Schools and clubs that teach robotics need a small walking humanoid that students build themselves from servos and brackets, then program. It should walk forwards and backwards on a level indoor floor, turn, raise its arms from hanging to overhead, and wave. Students will drop it, knock it over and take it apart again, so it goes together with hand tools, and the same parts should serve for other builds.

It runs from the classroom's bench supply, and poses are loaded from a computer through a 3.3 V serial adapter. Two optional 3.3 V sensors may be added. The free ends of these three leads must be standard three-way servo plugs, and students will mix them up; that must do no harm. One press on the robot must take drive power from every joint, and only a deliberate start may restore it.

| Item | Target or limit |
|---|---|
| Yearly volume | 500 kits |
| Driven joints | 8 |
| Height standing, arms down | 260 mm at most |
| Width, arms hanging | 270 mm at most |
| Mass | 1.25 kg at most |
| Load in each hand, any arm position | 0.1 kg |
| Reach, shoulder axis to end of hand | 100 mm at least |
| Lift of the free foot in a step | 15 mm at least |
| Walking at a stretch | 10 minutes |
| Fall | no damage when it topples from standing |
| Supply (given) | 6 V, 30 A, lead with XT60 plug |
| Accessory pattern at head, trunk and hands (given) | 8 mm hole, four M3 clearance holes on a 14 mm circle |

**Design reasoning**

**Eight joints, and what to spend them on**

Waving and lifting the arms takes a shoulder and an elbow on each side. That leaves four joints for walking. My first thought is a hip and an ankle that both swing fore and aft, like a person's. But then nothing moves the weight sideways, and each sole would have to reach past the robot's middle to hold it up alone, where the soles would clash.

So I give each leg an ankle that rolls sideways and a hip that turns about a vertical axis. One foot pushes with its outer edge, the robot leans over the other foot, and the hips turn to carry the free leg forward. There are no knees.

I set the hips 69 mm apart. With both ankles at 19°, the free foot hangs level, 69 x sin 19° = 22 mm up. Turning the standing hip by 30° lowers that to 22 x cos 30° = 19 mm. The target is 15.

Is it balanced there? I estimate the centre of mass 90 mm above the ankle axis. Leaning 19° puts it 34.5 x cos 19° - 90 x sin 19° = 3 mm inboard of that axis, and the sole reaches 21.5 mm inboard.

**How much the ankle can be asked for**

With both hands loaded the robot is 1.05 + 0.2 = 1.25 kg, or 12.3 N. The sole's outer edge is 41.5 mm from the ankle axis. A standing foot tips over that edge at 12.3 x 0.0415 = 0.51 N m, so the ankle never holds more than that at rest.

A standard metal-geared servo, 60 g and 40 x 20 x 40 mm, stalls at 2.0 N m. I allow a third of stall for steady work, 0.65 N m. A standard servo of half the torque would give 0.33 and fail.

The arms need less. An arm weighs about 0.14 kg. Even with all of it and the load at the hand's end, the shoulder needs 0.24 x 9.81 x 0.112 = 0.26 N m. The elbow, by the same reckoning with about 0.11 kg of forearm, needs 0.21 x 9.81 x 0.0905 = 0.19 N m. One servo therefore serves all eight joints.

**One cradle, and brackets that straddle it**

Every servo sits in the same bent cradle. Its hole groups are mirrored about the middle, so the output can lie at either end, and right and left use one piece.

At ankles and elbows a U bracket straddles the cradle. One cheek is screwed to the servo's disc horn; the other runs on a flanged 3 x 8 x 4 bearing on the cradle's wall. From the wall's outer face to the horn's face the stack is 2 + 2 + 40 + 5.9 = 49.9 mm. Another 2.1 mm for the standoff and bearing makes the 52 mm inside the U. The cheek's end has a radius of 12.5 about an axis 14 mm above the foot plate, so it clears the plate by 1.5 mm at every angle.

Hips and shoulders hang on the horn alone. Straddling them would need more brackets, so the servo's own output takes the bending. Its limit is still to be had from the maker; if that is too low, these joints need a second bearing.

For the upper arm, a straight U would put the elbow on the shoulder's axis, and reach would be the forearm's 90.5 mm: too short. Cheeks slanted at 45° drop the elbow by 21.5 mm, for 112 mm.

The feet sit 10 mm outboard of the ankle axes. Centred under them, soles 63 mm wide would be 6 mm apart; now they are 26 apart. One hip turned in alone still brings the toes together just short of 25°, so the gait turns both hips.

The height adds up from the floor: plate 2, ankle 14, shin 52, hip stack 49.9, waist 29, shoulder 14, neck 26, head 43, and 13 for the stop button above it. That is 243 mm.

**Sheet for the frame**

A kit holds 23 sheet pieces in eight shapes, and the commonest, the cradle, runs to 4,000 a year. Stamping or moulding would need a tool for every shape. Laser cutting and bending need only simple mandrels and drill jigs, and students can bolt metal brackets together again and again.

I choose 2 mm aluminium 5052-H32, black anodised. It bends to an inside radius of 2 mm, where 6061-T6 would tend to crack. Holes close to a bend are drilled after bending so that they stay round. The bearing bores are reamed in line to 7.99 mm.

Walking hardly loads the sheet. With the whole weight on a toe's tip, the foot plate sees 12.3 x 50 / (33 x 2² / 6) = 28 MPa at the first row of toe holes, against a yield of about 190. The thickness is there for falls and rough hands.

**Power, stop and leads that get swapped**

Eight stalled servos draw 8 x 2.6 = 20.8 A, within the supply's 30. The controller board, 88 x 40 mm, hangs inside the waist with its sockets flush with the flanges' back edges. It has an XT60 inlet, a 25 A main fuse and a resettable fuse for each servo.

A small stop button can't carry 20 A. Its contact carries only the gate current of the transistors that switch the servo rail, so a broken wire stops the robot too. The rail stays off until start is pressed.

Both buttons face up from the open head, so that the push goes down into the feet. Between the flanges the stop's head would have only 0.75 mm on each side: it would take a fingertip, and twisting it free would be awkward. So the button panel stands on posts 35 mm long, which hold that head 5 mm above the flanges. A student with a finger caught in a joint can slap it without aiming. The start button stays 0.5 mm below the flanges' tops. The accessory pattern at its end of each flange, the only one there that the panel leaves whole, stays free.

The serial and sensor leads share one order of signal, 3.3 V and ground, so swapping them crosses no supply lines. Their free plugs also fit the servo extensions, which carry 6 V; a diode in each lead's supply line keeps that off the logic.

Elbow and ankle leads go through extensions. Leads have a slack loop at each joint they cross; the legs' are tied at the waist and the arms' at the shoulder cradles.

**Putting it together**

Bearings, standoffs and tab sleeves are pressed in before the kit is packed. Each servo is bolted into its cradle before a bracket covers its screws. The hip horns are screwed under the waist, each leg is built and pushed up onto its horn, and the hip centre screws are driven through the bores in the waist's top flange. Only then come the shoulder cradles, the board and the head, then the arms, and the leads last.

The price is service: a hip's centre screw ends up under the board and a shoulder servo, so a hip servo is the slowest to change.

**Against the brief**

- Volume: the processes suit 500 kits; not costed.
- Driven joints: met, 8.
- Height: met, 243 mm to the top of the stop button, against 260.
- Width: met, 242 mm over the elbows' screw ends, against 270.
- Mass: met on an estimate of 1.05 kg against 1.25, of which servos at 0.48 and sheet at 0.43 leave 0.34 for the rest; to be weighed.
- Hand load: joint torques met at rest, with 0.51 N m at the ankle, 0.26 at the shoulder and 0.19 at the elbow, against 0.65. To be tested: the bending on the shoulder's output, up to 0.24 x 9.81 x 0.121 = 0.28 N m with the elbow out, and balance on one foot with one arm stretched out, once the lean for it is worked out.
- Reach: met, 112 mm against 100.
- Foot lift: met for steps with the feet parallel, 19 mm at the worst hip angle against 15. Missed in wide turns, where the free foot tilts: with the feet 30° apart its toe hangs 77 x sin 30° x sin 19° = 13 mm lower. The gait must turn in smaller steps, to be worked out and tested.
- Arms from hanging to overhead: met, 180°, less up to 7° at one end where the spline's error has to be trimmed out.
- Waving: met, the elbow swings 120°.
- Walking and turning, and ten minutes of it: to be tested, for grip, push-off loads, bending on the hip outputs and servo heat.
- Toppling and drops: to be tested, above all on the hip and shoulder outputs, the supply plug and the raised stop button. Whatever breaks needs a guard or a brace, and the model has neither.
- Supply and accessory pattern: met, with 20.8 A of the 30, and 8 mm holes amid four of 3.2 on a 14 mm circle.
- Hand tools and rebuilding: met by screws, plugs and shared hole groups; a rebuild takes new ties and threadlocker.
- Swapped leads: the pin order and diodes guard the supply lines. Not shown for the signal lines, where two outputs can meet: each needs a series resistor, which isn't in the model yet; then to be tested.
- Stop and start: met. The stop stands clear of the flanges and takes a slap, but has no guard in a fall. The servos have no brakes, so a stopped robot goes limp and may fall; damage from that is as open as toppling.

Two more weak spots are left to the controller. A 25-tooth spline can leave a joint up to 7° out, which is trimmed there. With an arm hanging and its elbow fully in, at 30°, the hand would pass about 1 mm from the hip cradle; if that hip were turned as well they could touch. So until an arm is raised level, the controller stops its elbow at 15° in, whatever pose a student loads. The hand then stays 101.1 - 78 x sin 15° - 12.5 = 68 mm out from the robot's middle, and the cradle of a hip turned by 30° reaches 34.5 + 14 x cos 30° + 39 x sin 30° = 66 mm. An elbow 2° out uses up that gap, so its play has to be worked out and the stop lowered to suit.

design.py (build123d, millimetres) builds the pieces and their assembly, and ends with product, the parts list, where each made piece names the folder of its shop programs. Its other words: bodies: what moves as one, the first standing still; joins: how the copies of a body hold; joints: a tree, each at 0 in the pose drawn; flexible: thin and springy; cables: drawn only; order: each copy with the way it comes from, and how far; show: about six seconds of the product at work; yearly: how many are made in a year; spec: the ratings, loads, sizes and flows of such a product; drives: what moves each axis; tools: tool points with their payload; balances: it walks, flies, swims or balances. Part 1 of 2:

FILE: design.py
"""Eight-servo bracket biped: hip yaw, ankle roll, shoulder pitch and elbow on each side. Right and left are the robot's own; it faces -y."""

import math
from collections import defaultdict

from build123d import *


# Sheet, and the hole group that all brackets share
T = 2
BEND_R = 2
BEND = BEND_R + T  # outer face to the end of a bend
BORE = 8
BOLT_CIRCLE = 14
BOLT_HOLE = 3.2
M3, M3_PITCH = 3, 0.5
BEARING_SEAT, SEAT_LEAD_IN = 7.99, 0.3  # reamed: press fit of the F693 bearing

# Beam: waist and head
BEAM_L, BEAM_W, BEAM_H = 90, 29, 43
BEAM_PITCH = 34.5
BEAM_ROW = 31  # web to the flanges' hole groups
BEAM_SPARE = 13.5  # middle to the two single holes
BEAM_CORNER = 7
BEAM_MOUNT = 9  # web to the two holes for the controller, in one flange only

# U brackets: shin, upper arm and hand
U_W, U_SPAN = 25, 52
U_SPARE = 17.5  # pitch of the spare holes along a cheek
U_BASE_SPARE = 18.6
SHIN_L, HAND_L = 52, 32
ARM_SLANT, ARM_OFF = 45, 21.5
ARM_KNEE = BEND + U_W / 2 * math.tan(math.radians(ARM_SLANT / 2))  # base to where the cheek's middle line turns
ARM_OUT = ARM_KNEE + ARM_OFF / math.tan(math.radians(ARM_SLANT))
ARM_SPARE = 19.5

# L bracket: outer face to the hole group of each leg
L_LONG, L_SHORT = 26, 16

# Cradle: x along the servo, y along its shaft from the wall's outer face, z up from the base
CRADLE_L, CRADLE_D = 58, 37
WALL_L, WALL_H = 41, 25.5
EAR_Y, EAR_H = 33, 25
PIVOT_HOLE = 4.2  # takes a self-clinching standoff
WING_Y, WING_HOLE = 9, 4
WING_HOLES_Y = (13, 23)
RELIEF_W, RELIEF_Y = 2, 28
CRADLE_CORNER, CRADLE_ROOT = 3, 1
AXIS_X, AXIS_Z = 10, 14
BASE_GROUP_Y = 14

# Foot plate, about the ankle
FOOT_W, FOOT_TOE, FOOT_CORNER = 63, 77, 10
FOOT_HEEL = 45
TOE_HOLE, TOE_PITCH, TOE_ROWS = 15, 25, (27, 57)
SOLE_HOLE, SOLE_SINK = 3.6, 6.8  # countersunk for ISO 7046 heads

# Standard servo: z along the output from the case's bottom, the long end at -x
SERVO_L, SERVO_W, SERVO_CORNER = 40, 20, 2
SERVO_MID = -AXIS_X
SEAM_LOW, SEAM_HIGH, SERVO_EAVES, SERVO_H = 8, 27.5, 37, 40
ROOF_L, ROOF_W, ROOF_MID = 35, 17, -8.7
ROOF_BLEND, CAP_EDGE = 1.5, 0.6
LABEL, LABEL_X, LABEL_SUNK = (11, 14), -19.5, 0.2  # the sunk field of the label
COLLAR_D, COLLAR_TOP = 13, 41.5
PIN_BOSS, PIN_BOSS_X, PIN_BOSS_H = 7, -8.5, 1  # over the gear pin
TAB_Z, TAB_T, TAB_L, TAB_W = 29, 2.5, 54.5, 18.5
TAB_PITCH, TAB_HOLE, TAB_SLOT = (49.5, 10), 4.4, 1.4
TAB_RIB = (1.2, 2.5)  # thick, high
SPLINE_D, SPLINE_ROOT, SPLINE_TEETH = 5.9, 5.4, 25  # the 25T servo spline
SPLINE_TOP = 44.9
OUTPUT_FOOT, OUTPUT_TAPPED, OUTPUT_PLAY = 36, 7, 0.1
LEAD_Z = 6
GROMMET = (0.3, 7, 4)  # proud of the case, wide, high
WIRE = 1.4
CASE_SCREW_HEAD, CASE_SCREW_SUNK, CASE_SCREW_PITCH = 3.2, 0.3, (34, 14)
SLEEVE_D, SLEEVE_BORE = 4.45, 3.1  # pressed into each tab hole: it centres the screw, and takes the clamping force off the plastic

# Disc horn, bought: z = 0 on the face that takes the bracket; its 25T spline is a push fit without play
HORN_D, HORN_T, HORN_HUB, HORN_H = 20, 3, 9, 4
HORN_WEB = 1
HORN_EDGE = 0.3

# Idle pivot: flanged ball bearing F693ZZ, clamped by its inner ring on a standoff in the cradle's wall
BEARING_D, BEARING_W, FLANGE_D, FLANGE_T = 8, 4, 9.5, 0.9
INNER_RING_D, RING_GAP, SHIELD_D, SHIELD_SUNK = 4.6, 0.04, 6.8, 0.2
PIVOT_STANDOFF_L, PIVOT_STUD_L = 3, 12

# Screws and nuts, M3; where there is no lock nut the thread is set with medium threadlocker
PAN_HEAD, BUTTON_HEAD, SUNK_HEAD = (5.6, 2.4), (5.7, 1.65), (5.5, 1.65)
NUT_AF, NUT_H, THIN_NUT_H, LOCK_NUT_H = 5.5, 2.4, 1.5, 4

# Controller board, hung parts downward under the waist's top flange and wholly inside the channel; its x is the robot's -x
BOARD_W, BOARD_FRONT, BOARD_BACK, BOARD_T, BOARD_CORNER = 88, -28, BEAM_H - BEAM_ROW, 1.6, 1
BOARD_NOSE_W, BOARD_SLOT, BOARD_NECK = 65, 6, -16  # the front edge is cut back behind the web's upper holes, which stay free for screws
SPACER_L, SPACER_STUD, SPACER_TAPPED = 5, 6, 3.5
PIN_PITCH, PIN, PIN_OUT, PIN_TAIL, PIN_DRILL = 2.54, 0.64, 6, 2.8, 1  # 0.1 inch pin header

# Sockets along the board's back edge, all facing backward
SERVO_ROW_Y, SERVO_ROW_X, SERVO_ROW_PITCH = -2, 21.4, 3.6
SHROUD_DEEP, SHROUD_BACK, SHROUD_WALL, SHROUD_PLAY = 8, 2, 0.8, 0.1  # keyed for JR servo plugs
INLET, INLET_X = (15.6, 16.4, 8.2), 11  # XT60PW-M: wide, from its pins to its mouth, high
INLET_PITCH, INLET_DRILL, INLET_PIN, INLET_DEEP, INLET_WALL, INLET_KEY = 7.2, 2.7, 3.5, 8, 0.7, 2.5
INLET_LEG, INLET_LEG_PITCH, INLET_LEG_Y = (1.7, 0.6), 13.5, 6
LINK_PITCH, LINK_PIN, LINK_DRILL, LINK_ROW = 2, 0.5, 0.75, 6.25  # JST PH, side entry; from its pins to its mouth
LINK_SOCKET, LINK_DEEP, LINK_WALL = (7.6, 4.8), 4.5, 0.5  # long, high
LINK_PLUG, LINK_KEY = (3.5, 6.8), (0.6, 1.6)  # thick, long; its rib: high, wide
LINKS = {"chest sensor": (-3.5, 3), "foot sensor": (39.1, 3), "serial": (-39.1, 3), "buttons": (-13.9, 4)}  # x and ways

# Stop and start buttons: they face up from the head, so that the push goes down into the feet; the stop's head stands clear of the flanges, the start stays below their tops
PANEL_X, PANEL_W, PANEL_CORNER, PANEL_POST_L = (-27, 40), 24, 2, 35  # the posts also keep the panel off the flanges' hole groups at the start's end
BUTTON_X, BUTTON_PLAY = BEAM_PITCH / 2, 0.2
STOP_THREAD, STOP_COLLAR, STOP_HEAD, STOP_RISE, STOP_STEM = (16, 1), (18, 4), (23.5, 8), 17, 12  # thread and pitch; across and high
START_THREAD, START_COLLAR, START_HEAD, START_RISE = (12, 0.75), (14, 1.5), (9, 2), 3.5
BUTTON_THREAD_L, BUTTON_DEEP, BUTTON_NUT_H, BUTTON_NUT_WALL = 8, 14, 3, 1.5
BUTTON_TAB, BUTTON_TAB_PITCH, BUTTON_WIRE = (2.8, 0.5, 4), 5, 1

# Plugs, leads and ties
PLUG = (2.6, 7.9, 14)  # JR servo plug
PLUG_KEY, PLUG_ENTRY, PLUG_CONTACT = 0.6, 3, 0.6
TIE_BUNDLE, TIE_W, TIE_T, TIE_HEAD = 9, 2.5, 1, (3.6, 5, 4.7)
WING_TIE_LOOP = 7.4

# The stack along a joint's axis, from the cradle's wall
SERVO_Y = EAR_Y - TAB_Z
HORN_Z = SPLINE_TOP + HORN_WEB
HORN_Y = SERVO_Y + HORN_Z
MID_Y = HORN_Y - U_SPAN / 2

# Heights above the floor
ANKLE_Z = T + AXIS_Z
SHIN_TOP = ANKLE_Z + SHIN_L
WAIST_Z = SHIN_TOP + HORN_Y
WAIST_TOP = WAIST_Z + BEAM_W
SHOULDER_Z = WAIST_TOP + AXIS_Z
HEAD_Z = SHOULDER_Z + L_LONG

SIDES = {"right": -1, "left": 1}
TOE_OUT = {"right": 1.5, "left": -1.5}
ARM_RAISED = {"right": 0, "left": 168}
ELBOW_IN = {"right": 0, "left": 27}
# Both hips turn through their range together; one turned in alone brings the toes together at about 25
HIP_RANGE, ANKLE_RANGE, SHOULDER_RANGE, ELBOW_RANGE = (-30, 30), (-45, 45), (0, 180), (-90, 30)

BELOW = (Align.CENTER, Align.CENTER, Align.MAX)
ABOVE = (Align.CENTER, Align.CENTER, Align.MIN)
GROUP = [(BOLT_CIRCLE / 2 * x, BOLT_CIRCLE / 2 * y) for x, y in ((1, 0), (0, 1), (-1, 0), (0, -1))]
BEAM_GROUPS = (-BEAM_PITCH, 0, BEAM_PITCH)
BEAM_SPARES = [(side * BEAM_SPARE, BEAM_ROW + BOLT_CIRCLE / 2) for side in (-1, 1)]
BASE_GROUPS = [(0, BASE_GROUP_Y), (-AXIS_X, MID_Y), (AXIS_X, MID_Y)]
WING_HOLES = [(side * TAB_PITCH[0] / 2, y) for side in (-1, 1) for y in WING_HOLES_Y]
EAR_HOLES = [(side * TAB_PITCH[0] / 2, AXIS_Z + row * TAB_PITCH[1] / 2) for side in (-1, 1) for row in (-1, 1)]
TAB_HOLES = [(SERVO_MID + x, z - AXIS_Z) for x, z in EAR_HOLES]
TOE_HOLES = [(side * TOE_PITCH / 2, -y) for side in (-1, 1) for y in TOE_ROWS]
SOLE_HOLES = [(x, MID_Y - y) for x, y in WING_HOLES]
BEAM_MOUNTS = [(side * BEAM_SPARE, BEAM_MOUNT) for side in (-1, 1)]
BOARD_HOLES = [(-BOLT_CIRCLE / 2, 0), *[(x, y - BEAM_ROW) for x, y in BEAM_MOUNTS]]
BOARD_OUTLINE = [(side * x, y) for side in (1, -1) for x, y in (
    (BOARD_SLOT / 2, BOARD_NECK), (BOARD_SLOT / 2, BOARD_FRONT), (BOARD_NOSE_W / 2, BOARD_FRONT), (BOARD_NOSE_W / 2, BOARD_NECK),
    (BOARD_W / 2, BOARD_NECK), (BOARD_W / 2, BOARD_BACK))[::side]]
AXES = ("shoulder", "elbow", "hip", "ankle")
HEADERS = {f"{name} {joint}": -side * (SERVO_ROW_X + k * SERVO_ROW_PITCH) for name, side in SIDES.items() for k, joint in enumerate(AXES)}  # channel: x on the board
WAYS = [(0, k * PIN_PITCH) for k in (-1, 0, 1)]  # signal, plus, ground
HEADER_H = PLUG[1] + 2 * (SHROUD_PLAY + SHROUD_WALL)
INLET_Y, LINK_Y = BOARD_BACK - INLET[1], BOARD_BACK - LINK_ROW
PANEL_POSTS = [(0, BOLT_CIRCLE / 2), (BEAM_PITCH, -BOLT_CIRCLE / 2)]
BUTTON_HOLES = [(side * BUTTON_X, thread[0] + BUTTON_PLAY) for side, thread in ((1, STOP_THREAD), (-1, START_THREAD))]


def polar(radius, degrees):
    return radius * math.cos(math.radians(degrees)), radius * math.sin(math.radians(degrees))


def hole_group(bore=BORE, turn=0):
    """A bore with four bolt holes round it, added to the open sketch."""
    Circle(bore / 2)
    with PolarLocations(BOLT_CIRCLE / 2, 4, start_angle=turn):
        Circle(BOLT_HOLE / 2)


def channel(width, height):
    """The section of a sheet bent to a U, standing on its outer face, added to the open sketch."""
    with Locations((0, height)):
        RectangleRounded(width, 2 * height, BEND)
        RectangleRounded(width - 2 * T, 2 * (height - T), BEND_R, mode=Mode.SUBTRACT)
        Rectangle(width, height, align=(Align.CENTER, Align.MIN), mode=Mode.SUBTRACT)


def round_end(reach, turn=90):
    """A bracket's strip from the origin to a round end whose centre lies at reach, added to the open sketch."""
    Rectangle(reach, U_W, rotation=turn, align=(Align.MIN, Align.CENTER))
    with Locations(polar(reach, turn)):
        Circle(U_W / 2)


def spline_points():
    return [polar((SPLINE_ROOT if k % 2 else SPLINE_D) / 2, 180 * k / SPLINE_TEETH) for k in range(2 * SPLINE_TEETH)]


# ---------------------------------------------------------------- made pieces

def make_beam():
    with BuildPart() as beam:
        with BuildSketch(Plane.YZ):
            channel(BEAM_W, BEAM_H)
        extrude(amount=BEAM_L / 2, both=True)
        fillet(beam.edges().filter_by(Axis.Y).group_by(Axis.Z)[-1], BEAM_CORNER)
        with BuildSketch():
            with Locations(*[(x, 0) for x in BEAM_GROUPS]):
                hole_group()
        extrude(amount=T, mode=Mode.SUBTRACT)
        with BuildSketch(Plane.XZ):
            with Locations(*[(x, BEAM_ROW) for x in BEAM_GROUPS]):
                hole_group()
            with Locations(*BEAM_SPARES):
                Circle(BOLT_HOLE / 2)
        extrude(amount=BEAM_W / 2, both=True, mode=Mode.SUBTRACT)
        with BuildSketch(Plane.XZ):
            with Locations(*BEAM_MOUNTS):
                Circle(BOLT_HOLE / 2)
        extrude(amount=BEAM_W / 2, mode=Mode.SUBTRACT)
    return beam.part


def make_cradle():
    with BuildPart() as cradle:
        with BuildSketch(Plane.YZ):
            with Locations((EAR_Y / 2, 0)):
                channel(EAR_Y, WALL_H)
            with Locations((EAR_Y, EAR_H)):
                Rectangle(2 * T, T, align=(Align.CENTER, Align.MIN), mode=Mode.SUBTRACT)
        extrude(amount=CRADLE_L / 2, both=True)
        with BuildSketch():  # beside the wall, and between the ears
            with Locations(*[(side * (WALL_L + CRADLE_L) / 2, 0) for side in (-1, 1)]):
                RectangleRounded(CRADLE_L, 2 * WING_Y, CRADLE_ROOT)
            with Locations((0, RELIEF_Y)):
                Rectangle(WALL_L, CRADLE_D, align=(Align.CENTER, Align.MIN))
            with Locations(*[(side * (WALL_L - RELIEF_W) / 2, RELIEF_Y) for side in (-1, 1)]):
                Circle(RELIEF_W / 2)
        extrude(amount=WALL_H, mode=Mode.SUBTRACT)
        with BuildSketch() as tongue:
            with Locations((0, RELIEF_Y)):
                Rectangle(WALL_L - 2 * RELIEF_W, CRADLE_D - RELIEF_Y, align=(Align.CENTER, Align.MIN))
            fillet(tongue.vertices().group_by(Axis.Y)[-1], CRADLE_CORNER)
        extrude(amount=T)
        fillet(cradle.edges().filter_by(Axis.Y).filter_by(lambda edge: edge.center().Z > EAR_H - T), CRADLE_CORNER)
        wing_corners = cradle.edges().filter_by(Axis.Z).filter_by_position(Axis.Y, BEND, WING_Y + T).sort_by(Axis.X)
        fillet([wing_corners[0], wing_corners[-1]], CRADLE_CORNER)
        with BuildSketch():
            with Locations(*BASE_GROUPS):
                hole_group()
            with Locations(*WING_HOLES):
                Circle(WING_HOLE / 2)
        extrude(amount=T, mode=Mode.SUBTRACT)
        with BuildSketch(Plane.XZ):
            with Locations((-AXIS_X, AXIS_Z), (AXIS_X, AXIS_Z)):
                hole_group(bore=PIVOT_HOLE)
        extrude(amount=-T, mode=Mode.SUBTRACT)
        with BuildSketch(Plane.XZ.offset(-EAR_Y)):
            with Locations(*EAR_HOLES):
                Circle(BOLT_HOLE / 2)
        extrude(amount=T, mode=Mode.SUBTRACT)
    return cradle.part


def u_bracket(cheek, pivot, bore, turn, spares):
    """A U on its base, the cheeks cut to an outline (y, z) with a hole group at the pivot."""
    with BuildPart() as bracket:
        with BuildSketch(Plane.XZ):
            channel(U_SPAN + 2 * T, pivot[1] + U_W)
        extrude(amount=2 * U_W, both=True)
        extrude(Plane.YZ * cheek, amount=U_SPAN, both=True, mode=Mode.INTERSECT)
        with BuildSketch(Plane.YZ):
            with Locations(pivot):
                hole_group(bore, turn)
            with Locations(*spares):
                Circle(BOLT_HOLE / 2)
        extrude(amount=U_SPAN, both=True, mode=Mode.SUBTRACT)
        if bore == BEARING_SEAT:
            rims = bracket.edges().filter_by(GeomType.CIRCLE).filter_by(lambda edge: math.isclose(edge.radius, bore / 2)).sort_by(Axis.X)
            chamfer([rims[0], rims[-1]], SEAT_LEAD_IN)
        with BuildSketch():
            hole_group()
            with GridLocations(2 * U_BASE_SPARE, 0, 2, 1):
                Circle(BOLT_HOLE / 2)
        extrude(amount=T, mode=Mode.SUBTRACT)
    return bracket.part


SHIN_SPARES = [(0, SHIN_L - k * U_SPARE) for k in (1, 2)]
HAND_SPARES = [(0, HAND_L - U_SPARE)]
ARM_SPARES = [(ARM_OFF - polar(ARM_SPARE, ARM_SLANT)[1], ARM_OUT - polar(ARM_SPARE, ARM_SLANT)[0])]


def make_long_u():
    with BuildSketch() as cheek:
        round_end(SHIN_L)
    return u_bracket(cheek.sketch, (0, SHIN_L), BEARING_SEAT, 0, SHIN_SPARES)


def make_short_u():
    with BuildSketch() as cheek:
        round_end(HAND_L)
    return u_bracket(cheek.sketch, (0, HAND_L), BORE, 0, HAND_SPARES)


def make_oblique_u():
    pivot, across = Vector(ARM_OFF, ARM_OUT), Vector(polar(U_W / 2, -ARM_SLANT))
    with BuildSketch() as cheek:
        with BuildLine():
            Polyline(pivot + across, (U_W / 2, BEND), (U_W / 2, 0), (-U_W / 2, 0), (-U_W / 2, BEND))
            shoulder = JernArc((-U_W / 2, BEND), (0, 1), U_W, -ARM_SLANT)
            Line(shoulder @ 1, pivot - across)
            TangentArc(pivot - across, pivot + across, tangent=shoulder % 1)
        make_face()
    return u_bracket(cheek.sketch, (ARM_OFF, ARM_OUT), BEARING_SEAT, ARM_SLANT, ARM_SPARES)


def make_l_bracket():
    with BuildPart() as bracket:
        with BuildSketch(Plane.XZ):
            with Locations((L_LONG + U_W, 0)):
                channel(2 * (L_LONG + U_W), L_SHORT + U_W)
        extrude(amount=U_W / 2, both=True)
        with BuildSketch():
            round_end(L_LONG, turn=0)
        extrude(amount=L_SHORT + U_W, mode=Mode.INTERSECT)
        with BuildSketch(Plane.YZ):
            round_end(L_SHORT)
        extrude(amount=L_LONG + U_W, mode=Mode.INTERSECT)
        with BuildSketch():
            with Locations((L_LONG, 0)):
                hole_group()
        extrude(amount=T, mode=Mode.SUBTRACT)
        with BuildSketch(Plane.YZ):
            with Locations((0, L_SHORT)):
                hole_group()
        extrude(amount=T, mode=Mode.SUBTRACT)
    return bracket.part


def make_foot_plate():
    with BuildPart() as plate:
        with BuildSketch():
            with Locations((0, (FOOT_HEEL - FOOT_TOE) / 2)):
                RectangleRounded(FOOT_W, FOOT_HEEL + FOOT_TOE, FOOT_CORNER)
            with Locations(*TOE_HOLES):
                Circle(TOE_HOLE / 2, mode=Mode.SUBTRACT)
        extrude(amount=T)
        with Locations(*[Location(spot, (180, 0, 0)) for spot in SOLE_HOLES]):
            CounterSinkHole(SOLE_HOLE / 2, SOLE_SINK / 2, counter_sink_angle=90)
    return plate.part


def make_button_panel():
    with BuildPart() as panel:
        with BuildSketch():
            with Locations((sum(PANEL_X) / 2, 0)):
                RectangleRounded(PANEL_X[1] - PANEL_X[0], PANEL_W, PANEL_CORNER)
            for x, d in BUTTON_HOLES:
                with Locations((x, 0)):
                    Circle(d / 2, mode=Mode.SUBTRACT)
            with Locations(*PANEL_POSTS):
                Circle(BOLT_HOLE / 2, mode=Mode.SUBTRACT)
        extrude(amount=T)
    return panel.part


def make_board():
    with BuildPart() as board:
        with BuildSketch() as outline:
            Polygon(*BOARD_OUTLINE, align=None)
            fillet(outline.vertices(), BOARD_CORNER)
            with Locations(*BOARD_HOLES):
                Circle(BOLT_HOLE / 2, mode=Mode.SUBTRACT)
            with Locations(*[(x, SERVO_ROW_Y) for x in HEADERS.values()]), Locations(*WAYS):
                Circle(PIN_DRILL / 2, mode=Mode.SUBTRACT)
            for x, ways in LINKS.values():
                with Locations((x, LINK_Y)), GridLocations(LINK_PITCH, 0, ways, 1):
                    Circle(LINK_DRILL / 2, mode=Mode.SUBTRACT)
            with Locations((INLET_X, INLET_Y)), GridLocations(INLET_PITCH, 0, 2, 1):
                Circle(INLET_DRILL / 2, mode=Mode.SUBTRACT)
            with Locations((INLET_X, INLET_Y + INLET_LEG_Y)), GridLocations(INLET_LEG_PITCH, 0, 2, 1):
                SlotOverall(*INLET_LEG, rotation=90, mode=Mode.SUBTRACT)
        extrude(amount=BOARD_T)
    return board.part


# ---------------------------------------------------------------- the bought servo: the three sections of its case, and its output; the inside is undrawn

def case_outline():
    with Locations((SERVO_MID, 0)):
        RectangleRounded(SERVO_L, SERVO_W, SERVO_CORNER)


def rod(d, z0, z1, x=0, y=0, mode=Mode.ADD):
    with Locations((x, y, z0)):
        Cylinder(d / 2, z1 - z0, align=ABOVE, mode=mode)


def make_servo_top_cap():
    with BuildPart() as cap:
        with BuildSketch(Plane.XY.offset(SEAM_HIGH)):
            case_outline()
        extrude(amount=SERVO_EAVES - SEAM_HIGH)
        with BuildSketch(Plane.XY.offset(SERVO_EAVES)):
            case_outline()
        with BuildSketch(Plane.XY.offset(SERVO_H)):
            with Locations((ROOF_MID, 0)):
                RectangleRounded(ROOF_L, ROOF_W, SERVO_CORNER)
        loft()
        fillet(cap.edges().group_by(Axis.Z)[-1], ROOF_BLEND)
        with BuildSketch(Plane.XY.offset(SERVO_H)):
            with Locations((LABEL_X, 0)):
                RectangleRounded(*LABEL, CAP_EDGE)
        extrude(amount=-LABEL_SUNK, mode=Mode.SUBTRACT)
        rod(COLLAR_D, SERVO_EAVES, COLLAR_TOP)
        chamfer(cap.edges().sort_by(Axis.Z)[-1], CAP_EDGE / 2)
        rod(PIN_BOSS, SERVO_EAVES, SERVO_H + PIN_BOSS_H, PIN_BOSS_X)
        with BuildSketch(Plane.XY.offset(TAB_Z)):
            with Locations((SERVO_MID, 0)):
                RectangleRounded(TAB_L, TAB_W, SERVO_CORNER)
                with GridLocations(*TAB_PITCH, 2, 2):
                    Circle(TAB_HOLE / 2, mode=Mode.SUBTRACT)
                with GridLocations(TAB_L, TAB_PITCH[1], 2, 2):
                    Rectangle(TAB_HOLE, TAB_SLOT, mode=Mode.SUBTRACT)
        extrude(amount=TAB_T)
        with BuildSketch(Plane.XZ):
            with Locations((SERVO_MID, TAB_Z + TAB_T)):
                Polygon((-TAB_L / 2, 0), (TAB_L / 2, 0), (SERVO_L / 2, TAB_RIB[1]), (-SERVO_L / 2, TAB_RIB[1]), align=None)
        extrude(amount=TAB_RIB[0] / 2, both=True)
        rod(SPLINE_D + OUTPUT_PLAY, OUTPUT_FOOT, COLLAR_TOP, mode=Mode.SUBTRACT)
    return cap.part


def make_servo_middle_case():
    with BuildPart() as case:
        with BuildSketch(Plane.XY.offset(SEAM_LOW)):
            case_outline()
        extrude(amount=SEAM_HIGH - SEAM_LOW)
    return case.part


def make_servo_bottom_cap():
    with BuildPart() as cap:
        with BuildSketch():
            case_outline()
        extrude(amount=SEAM_LOW)
        fillet(cap.edges().group_by(Axis.Z)[0], ROOF_BLEND)
        with Locations((SERVO_MID, 0, 0)), GridLocations(*CASE_SCREW_PITCH, 2, 2):  # the sunk heads of the four case screws
            Cylinder(CASE_SCREW_HEAD / 2, CASE_SCREW_SUNK, align=ABOVE, mode=Mode.SUBTRACT)
            cross_recess(CASE_SCREW_SUNK, CASE_SCREW_HEAD / 2)
        with Locations((SERVO_MID + SERVO_L / 2, 0, LEAD_Z)):  # the grommet, and the lead's way into it
            Box(*GROMMET, align=(Align.MIN, Align.CENTER, Align.CENTER))
        with BuildSketch(Plane.YZ.offset(SERVO_MID + SERVO_L / 2)):
            with Locations((0, LEAD_Z)):
                SlotOverall(3 * WIRE + 0.3, WIRE + 0.3)
        extrude(amount=PLUG_ENTRY, both=True, mode=Mode.SUBTRACT)
    return cap.part


def make_servo_output():
    with BuildPart() as output:
        rod(SPLINE_D, OUTPUT_FOOT, COLLAR_TOP)
        with BuildSketch(Plane.XY.offset(COLLAR_TOP)):
            Polygon(*spline_points(), align=None)
        extrude(amount=SPLINE_TOP - COLLAR_TOP)
        rod(M3, SPLINE_TOP - OUTPUT_TAPPED, SPLINE_TOP, mode=Mode.SUBTRACT)
    return output.part


# ---------------------------------------------------------------- other bought parts

def make_horn():
    with BuildPart() as horn:
        Cylinder(HORN_D / 2, HORN_T, align=BELOW)
        chamfer(horn.edges().filter_by(GeomType.CIRCLE), HORN_EDGE)
        Cylinder(HORN_HUB / 2, HORN_H, align=BELOW)
        chamfer(horn.edges().sort_by(Axis.Z)[0], HORN_EDGE)
        with BuildSketch(Plane.XY.offset(-HORN_H)):
            Polygon(*spline_points(), align=None)
        extrude(amount=HORN_H - HORN_WEB, mode=Mode.SUBTRACT)
        with Locations((0, 0, -HORN_H)):  # lead-in
            Cone(SPLINE_ROOT / 2 + HORN_EDGE, 0, SPLINE_ROOT / 2 + HORN_EDGE, align=ABOVE, mode=Mode.SUBTRACT)
        Hole(BOLT_HOLE / 2)
        with Locations(*GROUP):
            Hole(M3 / 2)
    return horn.part


def make_tab_sleeve():
    with BuildPart() as sleeve:
        rod(SLEEVE_D, 0, TAB_T)
        chamfer(sleeve.edges().sort_by(Axis.Z)[0], SHIELD_SUNK)
        Hole(SLEEVE_BORE / 2)
    return sleeve.part


def cross_recess(z, across):
    with Locations((0, 0, z)):
        for turn in (0, 90):
            Box(across, across / 4, across * 0.8, rotation=(0, 0, turn), mode=Mode.SUBTRACT)


def domed_screw(length, head, rim, crown):
    d, h = head
    with BuildPart() as screw:
        with BuildSketch(Plane.XZ):
            with BuildLine():
                Polyline((crown / 2, h), (0, h), (0, -length), (M3 / 2 - 0.35, -length), (M3 / 2, 0.35 - length), (M3 / 2, 0), (d / 2, 0), (d / 2, rim))
                SagittaArc((crown / 2, h), (d / 2, rim), 0.2)
            make_face()
        revolve(axis=Axis.Z)
    return screw.part


def make_pan_screw(length):
    with BuildPart() as screw:
        add(domed_screw(length, PAN_HEAD, 1, 3.2))
        cross_recess(PAN_HEAD[1], M3)
    return screw.part


def make_button_screw(length):
    with BuildPart() as screw:
        add(domed_screw(length, BUTTON_HEAD, 0.3, 2.6))
        with BuildSketch(Plane.XY.offset(BUTTON_HEAD[1])):
            RegularPolygon(1, 6, major_radius=False)
        extrude(amount=-1.1, mode=Mode.SUBTRACT)
    return screw.part


def make_sole_screw(length):
    d, h = SUNK_HEAD
    land = h - (d - M3) / 2
    with BuildPart() as screw:
        with BuildSketch(Plane.XZ):
            Polygon((0, 0), (0, -length), (M3 / 2, -length), (M3 / 2, -h), (d / 2, -land), (d / 2, 0), align=None)
        revolve(axis=Axis.Z)
        cross_recess(0, M3)
    return screw.part


def hexagon(height):
    """A hexagon of the M3 spanner size with turned corners and an M3 thread, added to the open part."""
    with BuildSketch() as section:
        RegularPolygon(NUT_AF / 2, 6, major_radius=False)
        Circle(M3 / 2, mode=Mode.SUBTRACT)
    extrude(section.sketch, amount=height)
    with BuildSketch(Plane.XZ) as crown:
        Polygon((0, 0), (NUT_AF / 2, 0), (NUT_AF / 2 + 0.6, 0.35), (NUT_AF / 2 + 0.6, height - 0.35), (NUT_AF / 2, height), (0, height), align=None)
    revolve(crown.sketch, Axis.Z, mode=Mode.INTERSECT)


def make_nut(height):
    with BuildPart() as nut:
        hexagon(height)
    return nut.part


def make_lock_nut():
    with BuildPart() as nut:
        hexagon(NUT_H)
        rod(5.2, NUT_H, LOCK_NUT_H)
        fillet(nut.edges().sort_by(Axis.Z)[-1], 0.5)
        Hole(M3 / 2)
    return nut.part


def make_pivot_standoff():
    with BuildPart() as standoff:
        rod(PIVOT_HOLE, 0, PIVOT_STANDOFF_L)
        Hole(M3 / 2)
    return standoff.part


def make_pivot_stud():
    with BuildPart() as stud:
        rod(M3, -PIVOT_STUD_L, 0)
        chamfer(stud.edges().sort_by(Axis.Z)[0], 0.35)
        with BuildSketch():
            RegularPolygon(0.75, 6, major_radius=False)
        extrude(amount=-2, mode=Mode.SUBTRACT)
    return stud.part


def make_spacer():
    with BuildPart() as spacer:
        hexagon(SPACER_L)
        rod(M3, -SPACER_STUD, SPACER_L - SPACER_TAPPED)
    return spacer.part


def make_bearing_inner():
    with BuildPart() as ring:
        rod(INNER_RING_D, 0, BEARING_W)
        Hole(M3 / 2)
    return ring.part


def make_bearing_outer():
    with BuildPart() as ring:
        rod(BEARING_D, 0, BEARING_W)
        chamfer(ring.edges().sort_by(Axis.Z)[0], SHIELD_SUNK)
        rod(FLANGE_D, BEARING_W - FLANGE_T, BEARING_W)
        for z in (0, BEARING_W - SHIELD_SUNK):
            rod(SHIELD_D, z, z + SHIELD_SUNK, mode=Mode.SUBTRACT)
        Hole((INNER_RING_D + RING_GAP) / 2)
    return ring.part


def plug_outline(play=0):
    """The section of a servo plug, keyed by two bevels, added to the open sketch."""
    half_t, half_w = PLUG[0] / 2 + play, PLUG[1] / 2 + play
    corners = [(-half_t, half_w - PLUG_KEY), (PLUG_KEY - half_t, half_w), (half_t, half_w)]
    Polygon(*[(x, -y) for x, y in corners], *reversed(corners), align=None)


def make_header():
    """Four servo sockets in one shroud, standing on the board with the mouth at y = 0. Each plug stands on edge, ground next to the board."""
    floor = Plane((0, -SHROUD_DEEP, HEADER_H / 2), (1, 0, 0), (0, 1, 0))
    width = (len(AXES) - 1) * SERVO_ROW_PITCH + PLUG[0] + 2 * (SHROUD_PLAY + SHROUD_WALL)
    with BuildPart() as header:
        Box(width, SHROUD_DEEP + SHROUD_BACK, HEADER_H, align=(Align.CENTER, Align.MAX, Align.MIN))
        with BuildSketch(floor):
            with GridLocations(SERVO_ROW_PITCH, 0, len(AXES), 1):
                plug_outline(SHROUD_PLAY)
        extrude(amount=SHROUD_DEEP, mode=Mode.SUBTRACT)
        chamfer(header.faces().sort_by(Axis.Y)[-1].edges(), HORN_EDGE)
        for _, way in WAYS:  # the bent pins
            y, z = SERVO_ROW_Y - BOARD_BACK + way, HEADER_H / 2 - way
            with GridLocations(SERVO_ROW_PITCH, 0, len(AXES), 1), Locations((0, y - PIN / 2, z + PIN / 2)):
                Box(PIN, PIN_OUT - SHROUD_DEEP - y, PIN, align=(Align.CENTER, Align.MIN, Align.MAX))
                Box(PIN, PIN, z + PIN / 2 + PIN_TAIL, align=(Align.CENTER, Align.MIN, Align.MAX))
    return header.part


def link_outline(ways, play=0):
    """The section of a PH plug with its rib, added to the open sketch."""
    Rectangle(LINK_PLUG[0] + 2 * play, (ways + 0.5) * LINK_PITCH + 2 * play)
    with Locations((LINK_PLUG[0] / 2, 0)):
        Rectangle(2 * (LINK_KEY[0] + 2 * play), LINK_KEY[1] + 2 * play)


def link_seat():
    """The floor of a PH socket; z is the way out."""
    return Plane((0, -LINK_DEEP, LINK_WALL + SHROUD_PLAY + LINK_PLUG[0] / 2), (0, 0, 1), (0, 1, 0))


def make_link_socket(ways):
    with BuildPart() as socket:
        Box((ways + 1) * LINK_PITCH, *LINK_SOCKET, align=(Align.CENTER, Align.MAX, Align.MIN))
        with BuildSketch(link_seat()):
            link_outline(ways, SHROUD_PLAY)
        extrude(amount=LINK_DEEP, mode=Mode.SUBTRACT)
        with BuildSketch(link_seat()):
            with GridLocations(0, LINK_PITCH, 1, ways):
                Rectangle(LINK_PIN, LINK_PIN)
        extrude(amount=PLUG_ENTRY)
        with Locations((0, -LINK_ROW, 0)), GridLocations(LINK_PITCH, 0, ways, 1):
            Box(LINK_PIN, LINK_PIN, PIN_TAIL, align=BELOW)
    return socket.part


def make_link_plug(ways):
    with BuildPart() as plug:
        with BuildSketch():
            link_outline(ways)
        extrude(amount=LINK_PLUG[1])
        with GridLocations(0, LINK_PITCH, 1, ways):
            Box(LINK_PIN - RING_GAP, LINK_PIN - RING_GAP, PLUG_ENTRY + LINK_PIN, align=ABOVE, mode=Mode.SUBTRACT)
            with Locations((0, 0, LINK_PLUG[1])):
                Box(WIRE + 0.4, WIRE + 0.2, PLUG_ENTRY, align=BELOW, mode=Mode.SUBTRACT)
    return plug.part


def plug_housing():
    """A three-way servo housing from its mating face up, added to the open part."""
    with BuildSketch() as section:
        plug_outline()
    extrude(section.sketch, amount=PLUG[2])
    with Locations(*WAYS):
        with Locations((0, 0, PLUG[2])):
            Box(WIRE + 0.4, WIRE + 0.7, PLUG_ENTRY, align=BELOW, mode=Mode.SUBTRACT)
        with Locations((PLUG[0] / 2, 0, PIN_OUT)):  # latch windows
            Box(PIN, WIRE, PIN_PITCH, mode=Mode.SUBTRACT)


def make_plug():
    with BuildPart() as plug:
        plug_housing()
        with Locations(*WAYS):
            Box(PLUG_CONTACT, PLUG_CONTACT, PIN_OUT + PIN, align=ABOVE, mode=Mode.SUBTRACT)
    return plug.part


def make_extension_socket():
    with BuildPart() as socket:
        plug_housing()
        with Locations(*WAYS):
            Box(PIN, PIN, PIN_OUT, align=BELOW)
    return socket.part


def make_supply_plug():
    """The XT60 inlet, standing on the board with its mouth at y = 0."""
    wide, long, high = INLET
    mouth = Plane((0, 0, high / 2), (1, 0, 0), (0, -1, 0))
    with BuildPart() as plug:
        with BuildSketch(mouth) as section:
            Rectangle(wide, high)
            chamfer(section.vertices().group_by(Axis.X)[0], INLET_KEY)
        extrude(amount=long - INLET_PIN)
        with BuildSketch(mouth):
            add(section.sketch_local)
            offset(amount=-INLET_WALL)
            with GridLocations(INLET_PITCH, 0, 2, 1):
                Circle(INLET_PIN / 2, mode=Mode.SUBTRACT)
        extrude(amount=INLET_DEEP, mode=Mode.SUBTRACT)
        with GridLocations(INLET_PITCH, 0, 2, 1), Locations((0, -long, high / 2)):  # the contacts' bent tails
            Box(INLET_PIN, 2 * INLET_PIN, INLET_PIN)
            Cylinder(INLET_DRILL / 2 - SHROUD_PLAY, high / 2 + PIN_TAIL, align=BELOW)
        with BuildSketch(Plane.XY.offset(INLET_KEY)):  # two legs take the pull of the supply's lead
            with Locations((0, INLET_LEG_Y - long)), GridLocations(INLET_LEG_PITCH, 0, 2, 1):
                SlotOverall(*INLET_LEG, rotation=90)
        extrude(amount=-INLET_KEY - PIN_TAIL)
    return plug.part


def make_button_body(thread, collar, stem):
    """A panel switch from the face that bears on the panel: collar, threaded barrel, contact block and two solder tabs."""
    with BuildPart() as body:
        rod(collar[0], 0, collar[1])
        chamfer(body.edges().sort_by(Axis.Z)[-1], CAP_EDGE)
        rod(thread[0], -BUTTON_THREAD_L, 0)
        rod(thread[0] - 2 * thread[1], -BUTTON_DEEP, 0)
        with Locations((0, 0, -BUTTON_DEEP)), GridLocations(0, BUTTON_TAB_PITCH, 1, 2):
            Box(*BUTTON_TAB, align=BELOW)
        rod(stem + RING_GAP, -BUTTON_THREAD_L, collar[1], mode=Mode.SUBTRACT)
    return body.part


def make_button_head(head, rise, stem):
    with BuildPart() as button:
        rod(head[0], rise - head[1], rise)
        fillet(button.edges().sort_by(Axis.Z)[-1], head[1] / 2)
        rod(stem, -BUTTON_THREAD_L / 2, rise - head[1])
    return button.part


def make_button_nut(thread):
    with BuildPart() as nut:
        with BuildSketch():
            RegularPolygon(thread[0] / 2 + BUTTON_NUT_WALL, 6, major_radius=False)
            Circle(thread[0] / 2, mode=Mode.SUBTRACT)
        extrude(amount=-BUTTON_NUT_H)
    return nut.part


def make_tie(loop):
    with BuildPart() as tie:
        Cylinder(loop / 2 + TIE_T, TIE_W)
        with Locations((loop / 2, 0)):
            Box(*TIE_HEAD, align=(Align.MIN, Align.CENTER, Align.CENTER))
        fillet(tie.edges().filter_by(Axis.Z).group_by(Axis.X)[-1], TIE_T)
        Hole(loop / 2)
    return tie.part


# ---------------------------------------------------------------- where every copy stands, and how it gets there

STANCE = "right foot"  # stays on the floor while the robot tips and steps
places, bodies = defaultdict(list), defaultdict(list, {STANCE: []})
joints, drives, joins, tools, cables = [], [], [], [], []
servos, sockets, anchors = {}, {}, []
FLIP = Rot(180, 0, 0)
UP, DOWN = (0, 0, 1), (0, 0, -1)


def frame(origin, x, z):
    return Plane(origin, x, z).location


def point(place, *spot):
    return [round(v, 3) for v in (place * Pos(*spot)).position]


def direction(place, *way):
    return [round(v, 5) for v in (place * Pos(*way)).position - place.position]


def fit(piece, body, place):
    """Adds a copy of the piece to a body, and gives its name."""
    places[piece].append(place)
    bodies[body].append(f"{piece}-{len(places[piece])}")
    return bodies[body][-1]


def put(copies, place, way=UP, travel=15):
    return {"put": [copies] if isinstance(copies, str) else copies, "from": direction(place, *way), "travel": travel}


def first(copy):
    return {"put": [copy]}


def group(name, *steps):
    return {"group": name, "steps": list(steps)}


def from_aside(step, move):
    """The same step for a part that is first brought in sideways."""
    return {"put": step["put"], "path": [[v * step["travel"] for v in step["from"]], move]}


def screwed(screw, body, face, spots, travel=9):
    """Screws whose heads bear on the face."""
    return put([fit(screw, body, face * Pos(*spot)) for spot in spots], face, UP, travel)


def bolted(body, face, spots, grip=2 * T, screw="Bracket screw", nut="Nut"):
    """Screws through the grip below the face, and their nuts."""
    return [screwed(screw, body, face, spots), put([fit(nut, body, face * Pos(*spot, -grip) * FLIP) for spot in spots], face, DOWN, 4.5)]


def servo(joint, side, cradle, end, holder, driven, link, limits, case_moves=True):
    """A servo in the holder's cradle with its output at that end of it, and the horn on the driven link. Gives the group of the servo with its sleeves, the horn and the horn's face."""
    case = cradle * frame((end * AXIS_X, SERVO_Y, AXIS_Z), (end, 0, 0), (0, 1, 0))
    x, y, _ = direction(case.inverse() * link, 1, 0, 0)
    turn = math.degrees(math.atan2(y, x))
    servos[joint] = case
    parts = [fit(f"Servo {part}", holder, case) for part in ("top cap", "middle case", "bottom cap")]
    parts.append(fit("Servo output", driven, case * Rot(0, 0, turn)))
    sleeves = [fit("Tab sleeve", holder, case * Pos(*spot, TAB_Z)) for spot in TAB_HOLES]
    joins.extend([sleeve, parts[0], "press"] for sleeve in sleeves)
    on, moves = (driven, holder) if case_moves else (holder, driven)
    joints.append({"name": joint, "type": "hinge", "on": on, "moves": moves, "at": point(case, 0, 0, HORN_Z), "axis": direction(case, 0, 0, side if case_moves else -side), "range": limits})
    drives.append({"joint": joint, "by": [parts[0], parts[-1]], "rated": 0.65, "peak": 2.0, "speed": 375, "brake": False})  # rated: a third of stall
    face = case * Pos(0, 0, HORN_Z) * Rot(0, 0, turn)
    return group(f"{joint} servo", {"put": parts}, put(sleeves, case, UP, 4)), fit("Horn", driven, face), face


def cradled(built, joint, body, cradle, way=UP):
    """The steps that set a servo in its cradle and bolt its two tabs, before any bracket lies over them."""
    tabs = servos[joint] * Pos(0, 0, TAB_Z + TAB_T)
    return [built, put(f"@{joint} servo", cradle, way, 45), *[step for end in (TAB_HOLES[:2], TAB_HOLES[2:]) for step in bolted(body, tabs, end, TAB_T + T, "Servo screw")]]


def centre_screw(body, face):
    return screwed("Centre screw", body, face, [(0, 0)])


def idle_pivot(cradle, end, holder, driven, bracket):
    """A cradle with its standoff, and the bearing of the bracket's idle cheek. Gives the steps that press the standoff and the bearing in,
    and those that clamp the bearing from outside: a stud set in the standoff with threadlocker, and a lock nut."""
    wall = cradle * frame((end * AXIS_X, T, AXIS_Z), (1, 0, 0), (0, -1, 0))
    seat = wall * Pos(0, 0, PIVOT_STANDOFF_L)
    sheet, standoff = fit("Cradle", holder, cradle), fit("Pivot standoff", holder, wall)
    rings = [fit("Bearing outer ring", driven, seat), fit("Bearing inner ring", holder, seat)]
    joins.extend([[rings[0], bracket, "press"], [standoff, sheet, "press"]])
    return [first(sheet), put(standoff, wall, DOWN, 6)], put(rings, wall), [
        put(fit("Pivot stud", holder, wall * Pos(0, 0, PIVOT_STUD_L)), wall), put(fit("Lock nut", holder, seat * Pos(0, 0, BEARING_W)), wall)]


def from_pose(limits, pose):
    return [limit - pose for limit in limits]


def leg(name, side):
    """Foot, shin and hip servo. Gives the steps that build the leg, that screw its horn under the waist, and that join the two."""
    foot, shin, ankle, hip = (f"{name} {word}" for word in ("foot", "leg", "ankle", "hip"))
    at = Pos(side * BEAM_PITCH, 0, 0) * Rot(0, 0, side * TOE_OUT[name])
    sole = at * Pos(side * AXIS_X, 0, 0)
    low = sole * frame((0, MID_Y, T), (-1, 0, 0), UP)
    high = at * frame((side * AXIS_Z, -AXIS_X, SHIN_TOP), (0, -side, 0), (-side, 0, 0))
    ankle_servo, ankle_horn, ankle_face = servo(ankle, side, low, side, foot, shin, at, list(ANKLE_RANGE), case_moves=foot != STANCE)
    hip_servo, hip_horn, hip_face = servo(hip, side, high, -side, shin, "torso", Location(), from_pose(HIP_RANGE, TOE_OUT[name]), case_moves=foot != STANCE)
    plate, bracket = fit("Foot plate", foot, sole), fit("Long U", shin, at * frame((0, 0, SHIN_TOP), (0, 1, 0), DOWN))
    clinched, bearing, pivot = idle_pivot(low, side, foot, shin, bracket)
    sunk = (SOLE_SINK - M3) / 2 - SUNK_HEAD[1]  # the head's top lies this far inside the sole
    steps = [
        group(f"{name} shin", first(bracket), bearing, put(fit("Cradle", shin, high), at), *bolted(shin, at * Pos(0, 0, SHIN_TOP + T), GROUP)),
        group(f"{name} ankle cradle", *clinched),
        group(shin, first(plate), put(f"@{name} ankle cradle", at),
              *bolted(foot, sole * Pos(0, 0, sunk) * FLIP, [(x, -y) for x, y in SOLE_HOLES], 2 * T - sunk, "Sole screw", "Lock nut"),
              *cradled(ankle_servo, ankle, foot, low), put(ankle_horn, ankle_face), put(f"@{name} shin", at, UP, 40), *pivot,
              screwed("Horn screw", shin, ankle_face * Pos(0, 0, T), GROUP[1::2]), centre_screw(shin, ankle_face),
              *cradled(hip_servo, hip, shin, high, (0, 1, 0)))]
    horn = [put(hip_horn, at, DOWN), screwed("Button screw", "torso", hip_face * Pos(0, 0, T), GROUP)]
    return steps, horn, [put(f"@{shin}", at, DOWN, 20), screwed("Short screw", "torso", hip_face, [(0, 0)], BEAM_W + 8)]

def arm(name, side):
    """Shoulder servo, upper arm, forearm and hand. Gives the steps that bolt the shoulder's cradle on, that build the arm, and that hang it on."""
    upper, fore, shoulder, elbow = (f"{name} {word}" for word in ("upper arm", "forearm", "shoulder", "elbow"))
    seat = frame((side * (BEAM_PITCH - BASE_GROUP_Y), 0, WAIST_TOP), (0, -side, 0), UP)
    at = Pos(side * (BEAM_PITCH - BASE_GROUP_Y + HORN_Y), -AXIS_X, SHOULDER_Z) * Rot(-ARM_RAISED[name], 0, 0)
    hinge = at * Pos(side * ARM_OUT, 0, -ARM_OFF)
    hang = hinge * Rot(0, side * ELBOW_IN[name], 0)
    cradle = hang * frame((side * AXIS_Z, -MID_Y, -AXIS_X), (0, 0, side), (-side, 0, 0))
    wrist = hang * Pos(0, 0, -2 * AXIS_X - L_LONG)
    base = at * frame((0, 0, 0), (0, -side, 0), (side, 0, 0))
    shoulder_servo, shoulder_horn, shoulder_face = servo(shoulder, side, seat, side, "torso", upper, base, from_pose(SHOULDER_RANGE, ARM_RAISED[name]), case_moves=False)
    elbow_servo, elbow_horn, elbow_face = servo(elbow, side, cradle, side, fore, upper, hinge * Rot(0, ARM_SLANT, 0), from_pose(ELBOW_RANGE, ELBOW_IN[name]))
    bracket, hand = fit("Oblique U", upper, base), fit("Short U", fore, wrist * frame((0, 0, 0), (0, 1, 0), DOWN))
    clinched, bearing, pivot = idle_pivot(cradle, side, fore, upper, bracket)
    tools.append({"on": hand, "at": point(wrist, 0, 0, -HAND_L), "payload_kg": 0.1})
    holder = fit("Cradle", "torso", seat)
    anchors.append(("Wing tie", WING_TIE_LOOP, holder, point(seat, -side * TAB_PITCH[0] / 2, WING_HOLES_Y[0], T / 2), WING_HOLE, 1))
    mount = [put(holder, seat), *bolted("torso", seat * Pos(0, BASE_GROUP_Y, T), GROUP, screw="Short screw", nut="Thin nut")]  # short, to clear the board's pins
    steps = [
        group(f"{name} oblique", first(bracket), bearing, put(shoulder_horn, base, DOWN), screwed("Button screw", upper, shoulder_face * Pos(0, 0, T), GROUP)),
        group(f"{name} elbow cradle", *clinched),
        group(f"{name} arm", first(hand), put(fit("L bracket", fore, wrist * frame((side * L_SHORT, 0, 0), UP, (-side, 0, 0))), wrist),
              *bolted(fore, wrist * Pos(0, 0, T), GROUP),
              put(f"@{name} elbow cradle", cradle, UP, 30), *bolted(fore, cradle * Pos(-side * AXIS_X, MID_Y, T), GROUP[::2]),
              *cradled(elbow_servo, elbow, fore, cradle), put(elbow_horn, elbow_face), put(f"@{name} oblique", at, (-side, 0, 1), 50), *pivot,
              screwed("Horn screw", upper, elbow_face * Pos(0, 0, T), GROUP), centre_screw(upper, elbow_face))]
    hung = [*cradled(shoulder_servo, shoulder, "torso", seat, (0, 1, 0)), put(f"@{name} arm", base),
            from_aside(screwed("Short screw", upper, shoulder_face, [(0, 0)], 11), direction(at, 0, 0, U_W))]
    return mount, steps, hung


def buttons(at):
    """The stop and start buttons on their panel, and its two posts on the head's web. Gives the steps that fit them."""
    top = at * Pos(0, 0, T + PANEL_POST_L + T)
    panel = [first(fit("Button panel", "torso", top * Pos(0, 0, -T)))]
    for name, (x, _) in zip(("Stop", "Start"), BUTTON_HOLES):
        place = sockets[name] = top * Pos(x, 0)
        panel += [put([fit(f"{name} button {part}", "torso", place) for part in ("body", "head")], top, UP, 25),
                  put(fit(f"{name} button nut", "torso", place * Pos(0, 0, -T)), top, DOWN, 20)]
    posts = [put([fit("Panel post", "torso", at * Pos(*spot, T)) for spot in PANEL_POSTS], at, UP, BEAM_H),
             screwed("Bracket screw", "torso", at * FLIP, [(0, -PANEL_POSTS[0][1])]),
             screwed("Bracket screw", "torso", at * Pos(0, 0, -T) * FLIP, [(PANEL_POSTS[1][0], -PANEL_POSTS[1][1])])]
    return [*posts, group("button panel", *panel), put("@button panel", at, UP, BEAM_H), screwed("Bracket screw", "torso", top, PANEL_POSTS, BEAM_H)]


def head():
    """The head beam on its two neck brackets. Gives the steps that build it and that bolt it between the shoulder cradles."""
    at = Pos(0, AXIS_X, HEAD_Z)
    build, bolts = [first(fit("Beam", "torso", at * Rot(0, 0, 180)))], []
    for side in SIDES.values():
        neck = at * frame((side * (BEAM_PITCH - L_SHORT), 0, 0), DOWN, (side, 0, 0))
        build += [put(fit("L bracket", "torso", neck), at, DOWN), *bolted("torso", at * Pos(side * BEAM_PITCH, 0, -T) * FLIP, GROUP[::2])]
        bolts += bolted("torso", neck * Pos(L_LONG, 0, 2 * T), GROUP[::2])
    return [group("head", *build, *buttons(at)), put("@head", at, UP, 40), *bolts]


def controller():
    """The board with its sockets. Its three spacers are bolted to it on the bench; it slides into the waist, and is screwed from above. Gives its steps."""
    at = Pos(0, 0, WAIST_TOP - T - SPACER_L) * Rot(0, 180, 0)
    top = at * Pos(0, 0, BOARD_T)
    edge = top * Pos(0, BOARD_BACK)
    board = fit("Controller board", "torso", at)
    soldered = [fit("Supply plug", "torso", edge * Pos(INLET_X, 0))]
    for name in SIDES:
        channels = [f"{name} {joint}" for joint in AXES]
        soldered.append(fit("Pin header", "torso", edge * Pos(sum(HEADERS[channel] for channel in channels) / len(AXES), 0)))
        for channel in channels:
            sockets[channel] = ("Plug", soldered[-1], edge * frame((HEADERS[channel], -SHROUD_DEEP, HEADER_H / 2), (1, 0, 0), (0, 1, 0)))
    for name, (x, _) in LINKS.items():
        kind = "Button" if name == "buttons" else "Link"
        soldered.append(fit(f"{kind} socket", "torso", edge * Pos(x, 0)))
        sockets[name] = (f"{kind} plug", soldered[-1], edge * Pos(x, 0) * link_seat().location)
    joins.extend([copy, board, "solder"] for copy in soldered)
    spacers = [fit("Spacer", "torso", at * Pos(*spot) * FLIP) for spot in BOARD_HOLES]
    nuts = [fit("Nut", "torso", top * Pos(*spot)) for spot in BOARD_HOLES]
    return [group("controller", first(board), put(soldered, at), put(spacers, at, DOWN), put(nuts, at)), put("@controller", at, (0, 1, 0), BEAM_H),
            screwed("Board screw", "torso", Pos(0, 0, WAIST_TOP), [(-x, y) for x, y in BOARD_HOLES])]


waist = fit("Beam", "torso", frame((0, -BEAM_ROW, WAIST_Z + BEAM_W / 2), (1, 0, 0), (0, 1, 0)))
anchors += [("Cable tie", TIE_BUNDLE, waist, (x, y - BEAM_ROW, WAIST_Z + T / 2), BOLT_HOLE, -1) for x, y in BEAM_SPARES]
order = [first(waist)]
legs, arms = ([limb(name, side) for name, side in SIDES.items()] for limb in (leg, arm))
for built, horn_on, joined in legs:
    order += horn_on + built + joined
for mounted, _, _ in arms:
    order += mounted
order += controller() + head()
for _, built, hung_on in arms:
    order += built + hung_on

# ---------------------------------------------------------------- leads

LEAD_COLOURS = ("#f28c1e plastic", "#d6281e plastic", "#4b241e plastic")  # signal, plus, ground

# The way of each lead between its two ends, body by body; behind the legs and the waist, and in the head
WAY = {
    "right shoulder": {"torso": [(-25, -29, 162), (-14, -28, 158), (-7, -27, 155), (-4, -17, 153), (-10, -13, 152), (-17, -18, 151), (-19, -27, 151), (-14, -33, 151),
                                 (-5, -30, 151), (1, -22, 151), (-4, -2, 152), (-10, 15, 149), (-13, 26, 146), (-16, 31, 139), (-21, 26, 134)]},
    "right hip": {"right leg": [(-33, 21, 77), (-28, 35, 73), (-17, 38, 59), (-20, 38, 49), (-27, 38, 37), (-30, 40, 29), (-37, 42, 28), (-41, 44, 35)],
                  "torso": [(-35, 43, 61), (-35, 36, 92), (-30, 25, 107), (-21, 18, 118), (-13, 14, 120), (-6, 20, 124), (-14, 30, 127), (-23, 31, 130),
                            (-28, 26, 133)]},
    "right ankle": {"right foot": [(-17, 16, 16)],
                    "torso": [(-1, 15, 18), (7, 20, 22), (17, 28, 18), (15, 35, 16), (6, 42, 9), (-1, 46, 11), (-2, 49, 19), (3, 46, 27), (9, 43, 34), (12, 50, 39),
                              (8, 56, 37), (1, 53, 27), (-2, 52, 18), (-7, 51, 12), (-15, 45, 15)],
                    "right leg": [(-24, 38, 24), (-27, 34, 37), (-20, 33, 52), (-18, 32, 61)]},
    "right ankle extension": {"torso": [(-31, 27, 104), (-22, 18, 113), (-14, 14, 118), (-7, 23, 119), (-14, 32, 123), (-25, 34, 128), (-32, 28, 133)]},
    "right elbow extension": {"right upper arm": [(-98, 3, 164), (-103, 7, 163)],
                              "torso": [(-112, 55, 152), (-87, 60, 153), (-66, 64, 152), (-53, 49, 151), (-44, 34, 146), (-32, 31, 147), (-25, 32, 147),
                                        (-22, 34, 140), (-26, 29, 133)]},
    "right elbow": {"right forearm": [(-103, -25, 156)],
                    "right upper arm": [(-106, -28, 173), (-111, -14, 177), (-112, -10, 171), (-110, -15, 165), (-106, -25, 171), (-104, -35, 177), (-98, -39, 173)]},
    "left shoulder": {"torso": [(26, -28, 159), (17, -28, 157), (9, -25, 155), (1, -22, 156), (-3, -15, 157), (2, -4, 154), (9, 14, 150), (13, 27, 147),
                                (16, 31, 139), (20, 26, 134)]},
    "left hip": {"left leg": [(33, 22, 77)],
                 "torso": [(23, 29, 67), (12, 33, 61), (3, 33, 51), (-3, 35, 37), (-13, 31, 25), (-15, 38, 16), (-10, 45, 19), (-3, 37, 38), (2, 41, 49),
                           (10, 40, 57), (19, 41, 62), (30, 43, 72), (36, 37, 93), (30, 25, 106), (22, 17, 116), (13, 14, 121), (8, 21, 123), (15, 29, 127),
                           (24, 30, 131), (29, 26, 131)]},
    "left ankle": {"left foot": [(17, 16, 14)],
                   "torso": [(5, 19, 9), (-1, 26, 11), (-1, 32, 23), (1, 35, 38), (3, 36, 51), (11, 37, 59)],
                   "left leg": [(21, 35, 60), (27, 33, 64)]},
    "left ankle extension": {"torso": [(28, 24, 106), (22, 17, 113), (14, 14, 119), (8, 23, 120), (14, 32, 123), (25, 34, 128), (32, 28, 133)]},
    "left elbow extension": {"left upper arm": [(100, 3, 146), (96, 6, 148)],
                             "torso": [(87, 38, 151), (88, 63, 155), (65, 66, 152), (53, 50, 149), (43, 34, 147), (34, 31, 149), (26, 34, 146), (22, 34, 140),
                                       (24, 28, 134)]},
    "left elbow": {"left forearm": [(109, 5, 168)],
                   "left upper arm": [(100, 1, 149), (97, -14, 156), (83, -9, 164), (77, -13, 175), (78, -23, 176), (82, -26, 165), (91, -25, 155), (103, -28, 153),
                                      (106, -37, 160), (101, -45, 156), (97, -42, 149)]},
    "serial": {"torso": [(38, 23, 137), (30, 27, 140), (19, 23, 136), (9, 21, 127), (13, 13, 119), (24, 22, 113), (27, 33, 97), (34, 45, 86), (27, 46, 68),
                         (13, 48, 58), (2, 45, 50), (-2, 38, 39), (-5, 44, 22), (-5, 34, 11), (-5, 25, 20), (-2, 34, 36), (-1, 29, 56), (-2, 30, 64)]},
    "chest sensor": {"torso": [(3, 22, 138), (1, 24, 145), (-3, 17, 151), (-7, 5, 155), (-10, -7, 155)]},
    "foot sensor": {"torso": [(-39, 23, 134), (-36, 26, 126), (-26, 19, 122), (-13, 14, 120), (-5, 19, 117), (-11, 27, 112), (-26, 33, 102), (-32, 46, 80),
                              (-31, 49, 40), (-24, 44, 20), (-14, 40, 19), (-8, 34, 26), (-5, 28, 29), (-5, 16, 30), (-6, 7, 24)]},
    "Stop": {"torso": [(7, 9, 202), (2, 9, 190), (-2, 11, 186), (-9, 18, 185), (-17, 25, 185), (-21, 26, 178), (-21, 26, 158), (-15, 24, 147), (-4, 25, 142),
                       (8, 25, 139), (13, 21, 136)]},
    "Start": {"torso": [(-7, 11, 202), (-2, 11, 190), (2, 12, 186), (9, 18, 185), (17, 25, 185), (20, 26, 178), (20, 26, 158), (18, 25, 145), (16, 22, 138)]},
}
# The plugs that hang in the open, clear of the floor; the others sit on the board inside the waist
FREE_PLUGS = {  # the wire end of the plug, the way that it points, and the way of its width
    "serial": ((-1, 30, 72), (0.1, 0, 1), (1, 1, 0)),
    "chest sensor": ((-8, -17, 160), (0.3, -0.8, 0.5), (1, 0, -0.4)),
    "foot sensor": ((-5, 0, 17), (0.4, -0.4, -0.8), (0.2, 1, 0)),
    "right ankle": ((-20, 32, 67), (-0.35, 0, 1), (0.3, 1, 0)),
    "left ankle": ((30, 32, 70), (0.1, -0.1, 1), (1, 0.4, 0)),
    "right elbow": ((-94, -32, 166), (0, 1, 0), (1, 0, -0.3)),
    "left elbow": ((98, -33, 147), (0.1, 1, -0.12), (0.4, 0, 1))}
TIES = [  # link, middle, the bundle's way, the head's side
    ("torso", (-1, 36, 38), (0.15, 0, 1), (-1, 0.6, 0)), ("torso", (-2, 50, 18), (0.3, 0, 1), (-1, 0, 0)), ("right leg", (-27, 36, 37), (0.3, 0, 1), (1, 0, 0)),
    ("torso", (9, -25, 155), (1, -0.3, 0), (0, 1, 0.3))]


def across(way, other):
    """The unit vector square to the way that lies nearest to the other."""
    way, other = Vector(way).normalized(), Vector(other)
    return (other - way * other.dot(way)).normalized()


def wire_end(plug, length=PLUG[2]):
    """Where the wires sit in a plug; z is the way out of it."""
    return plug * Pos(0, 0, length - PLUG_ENTRY / 2)
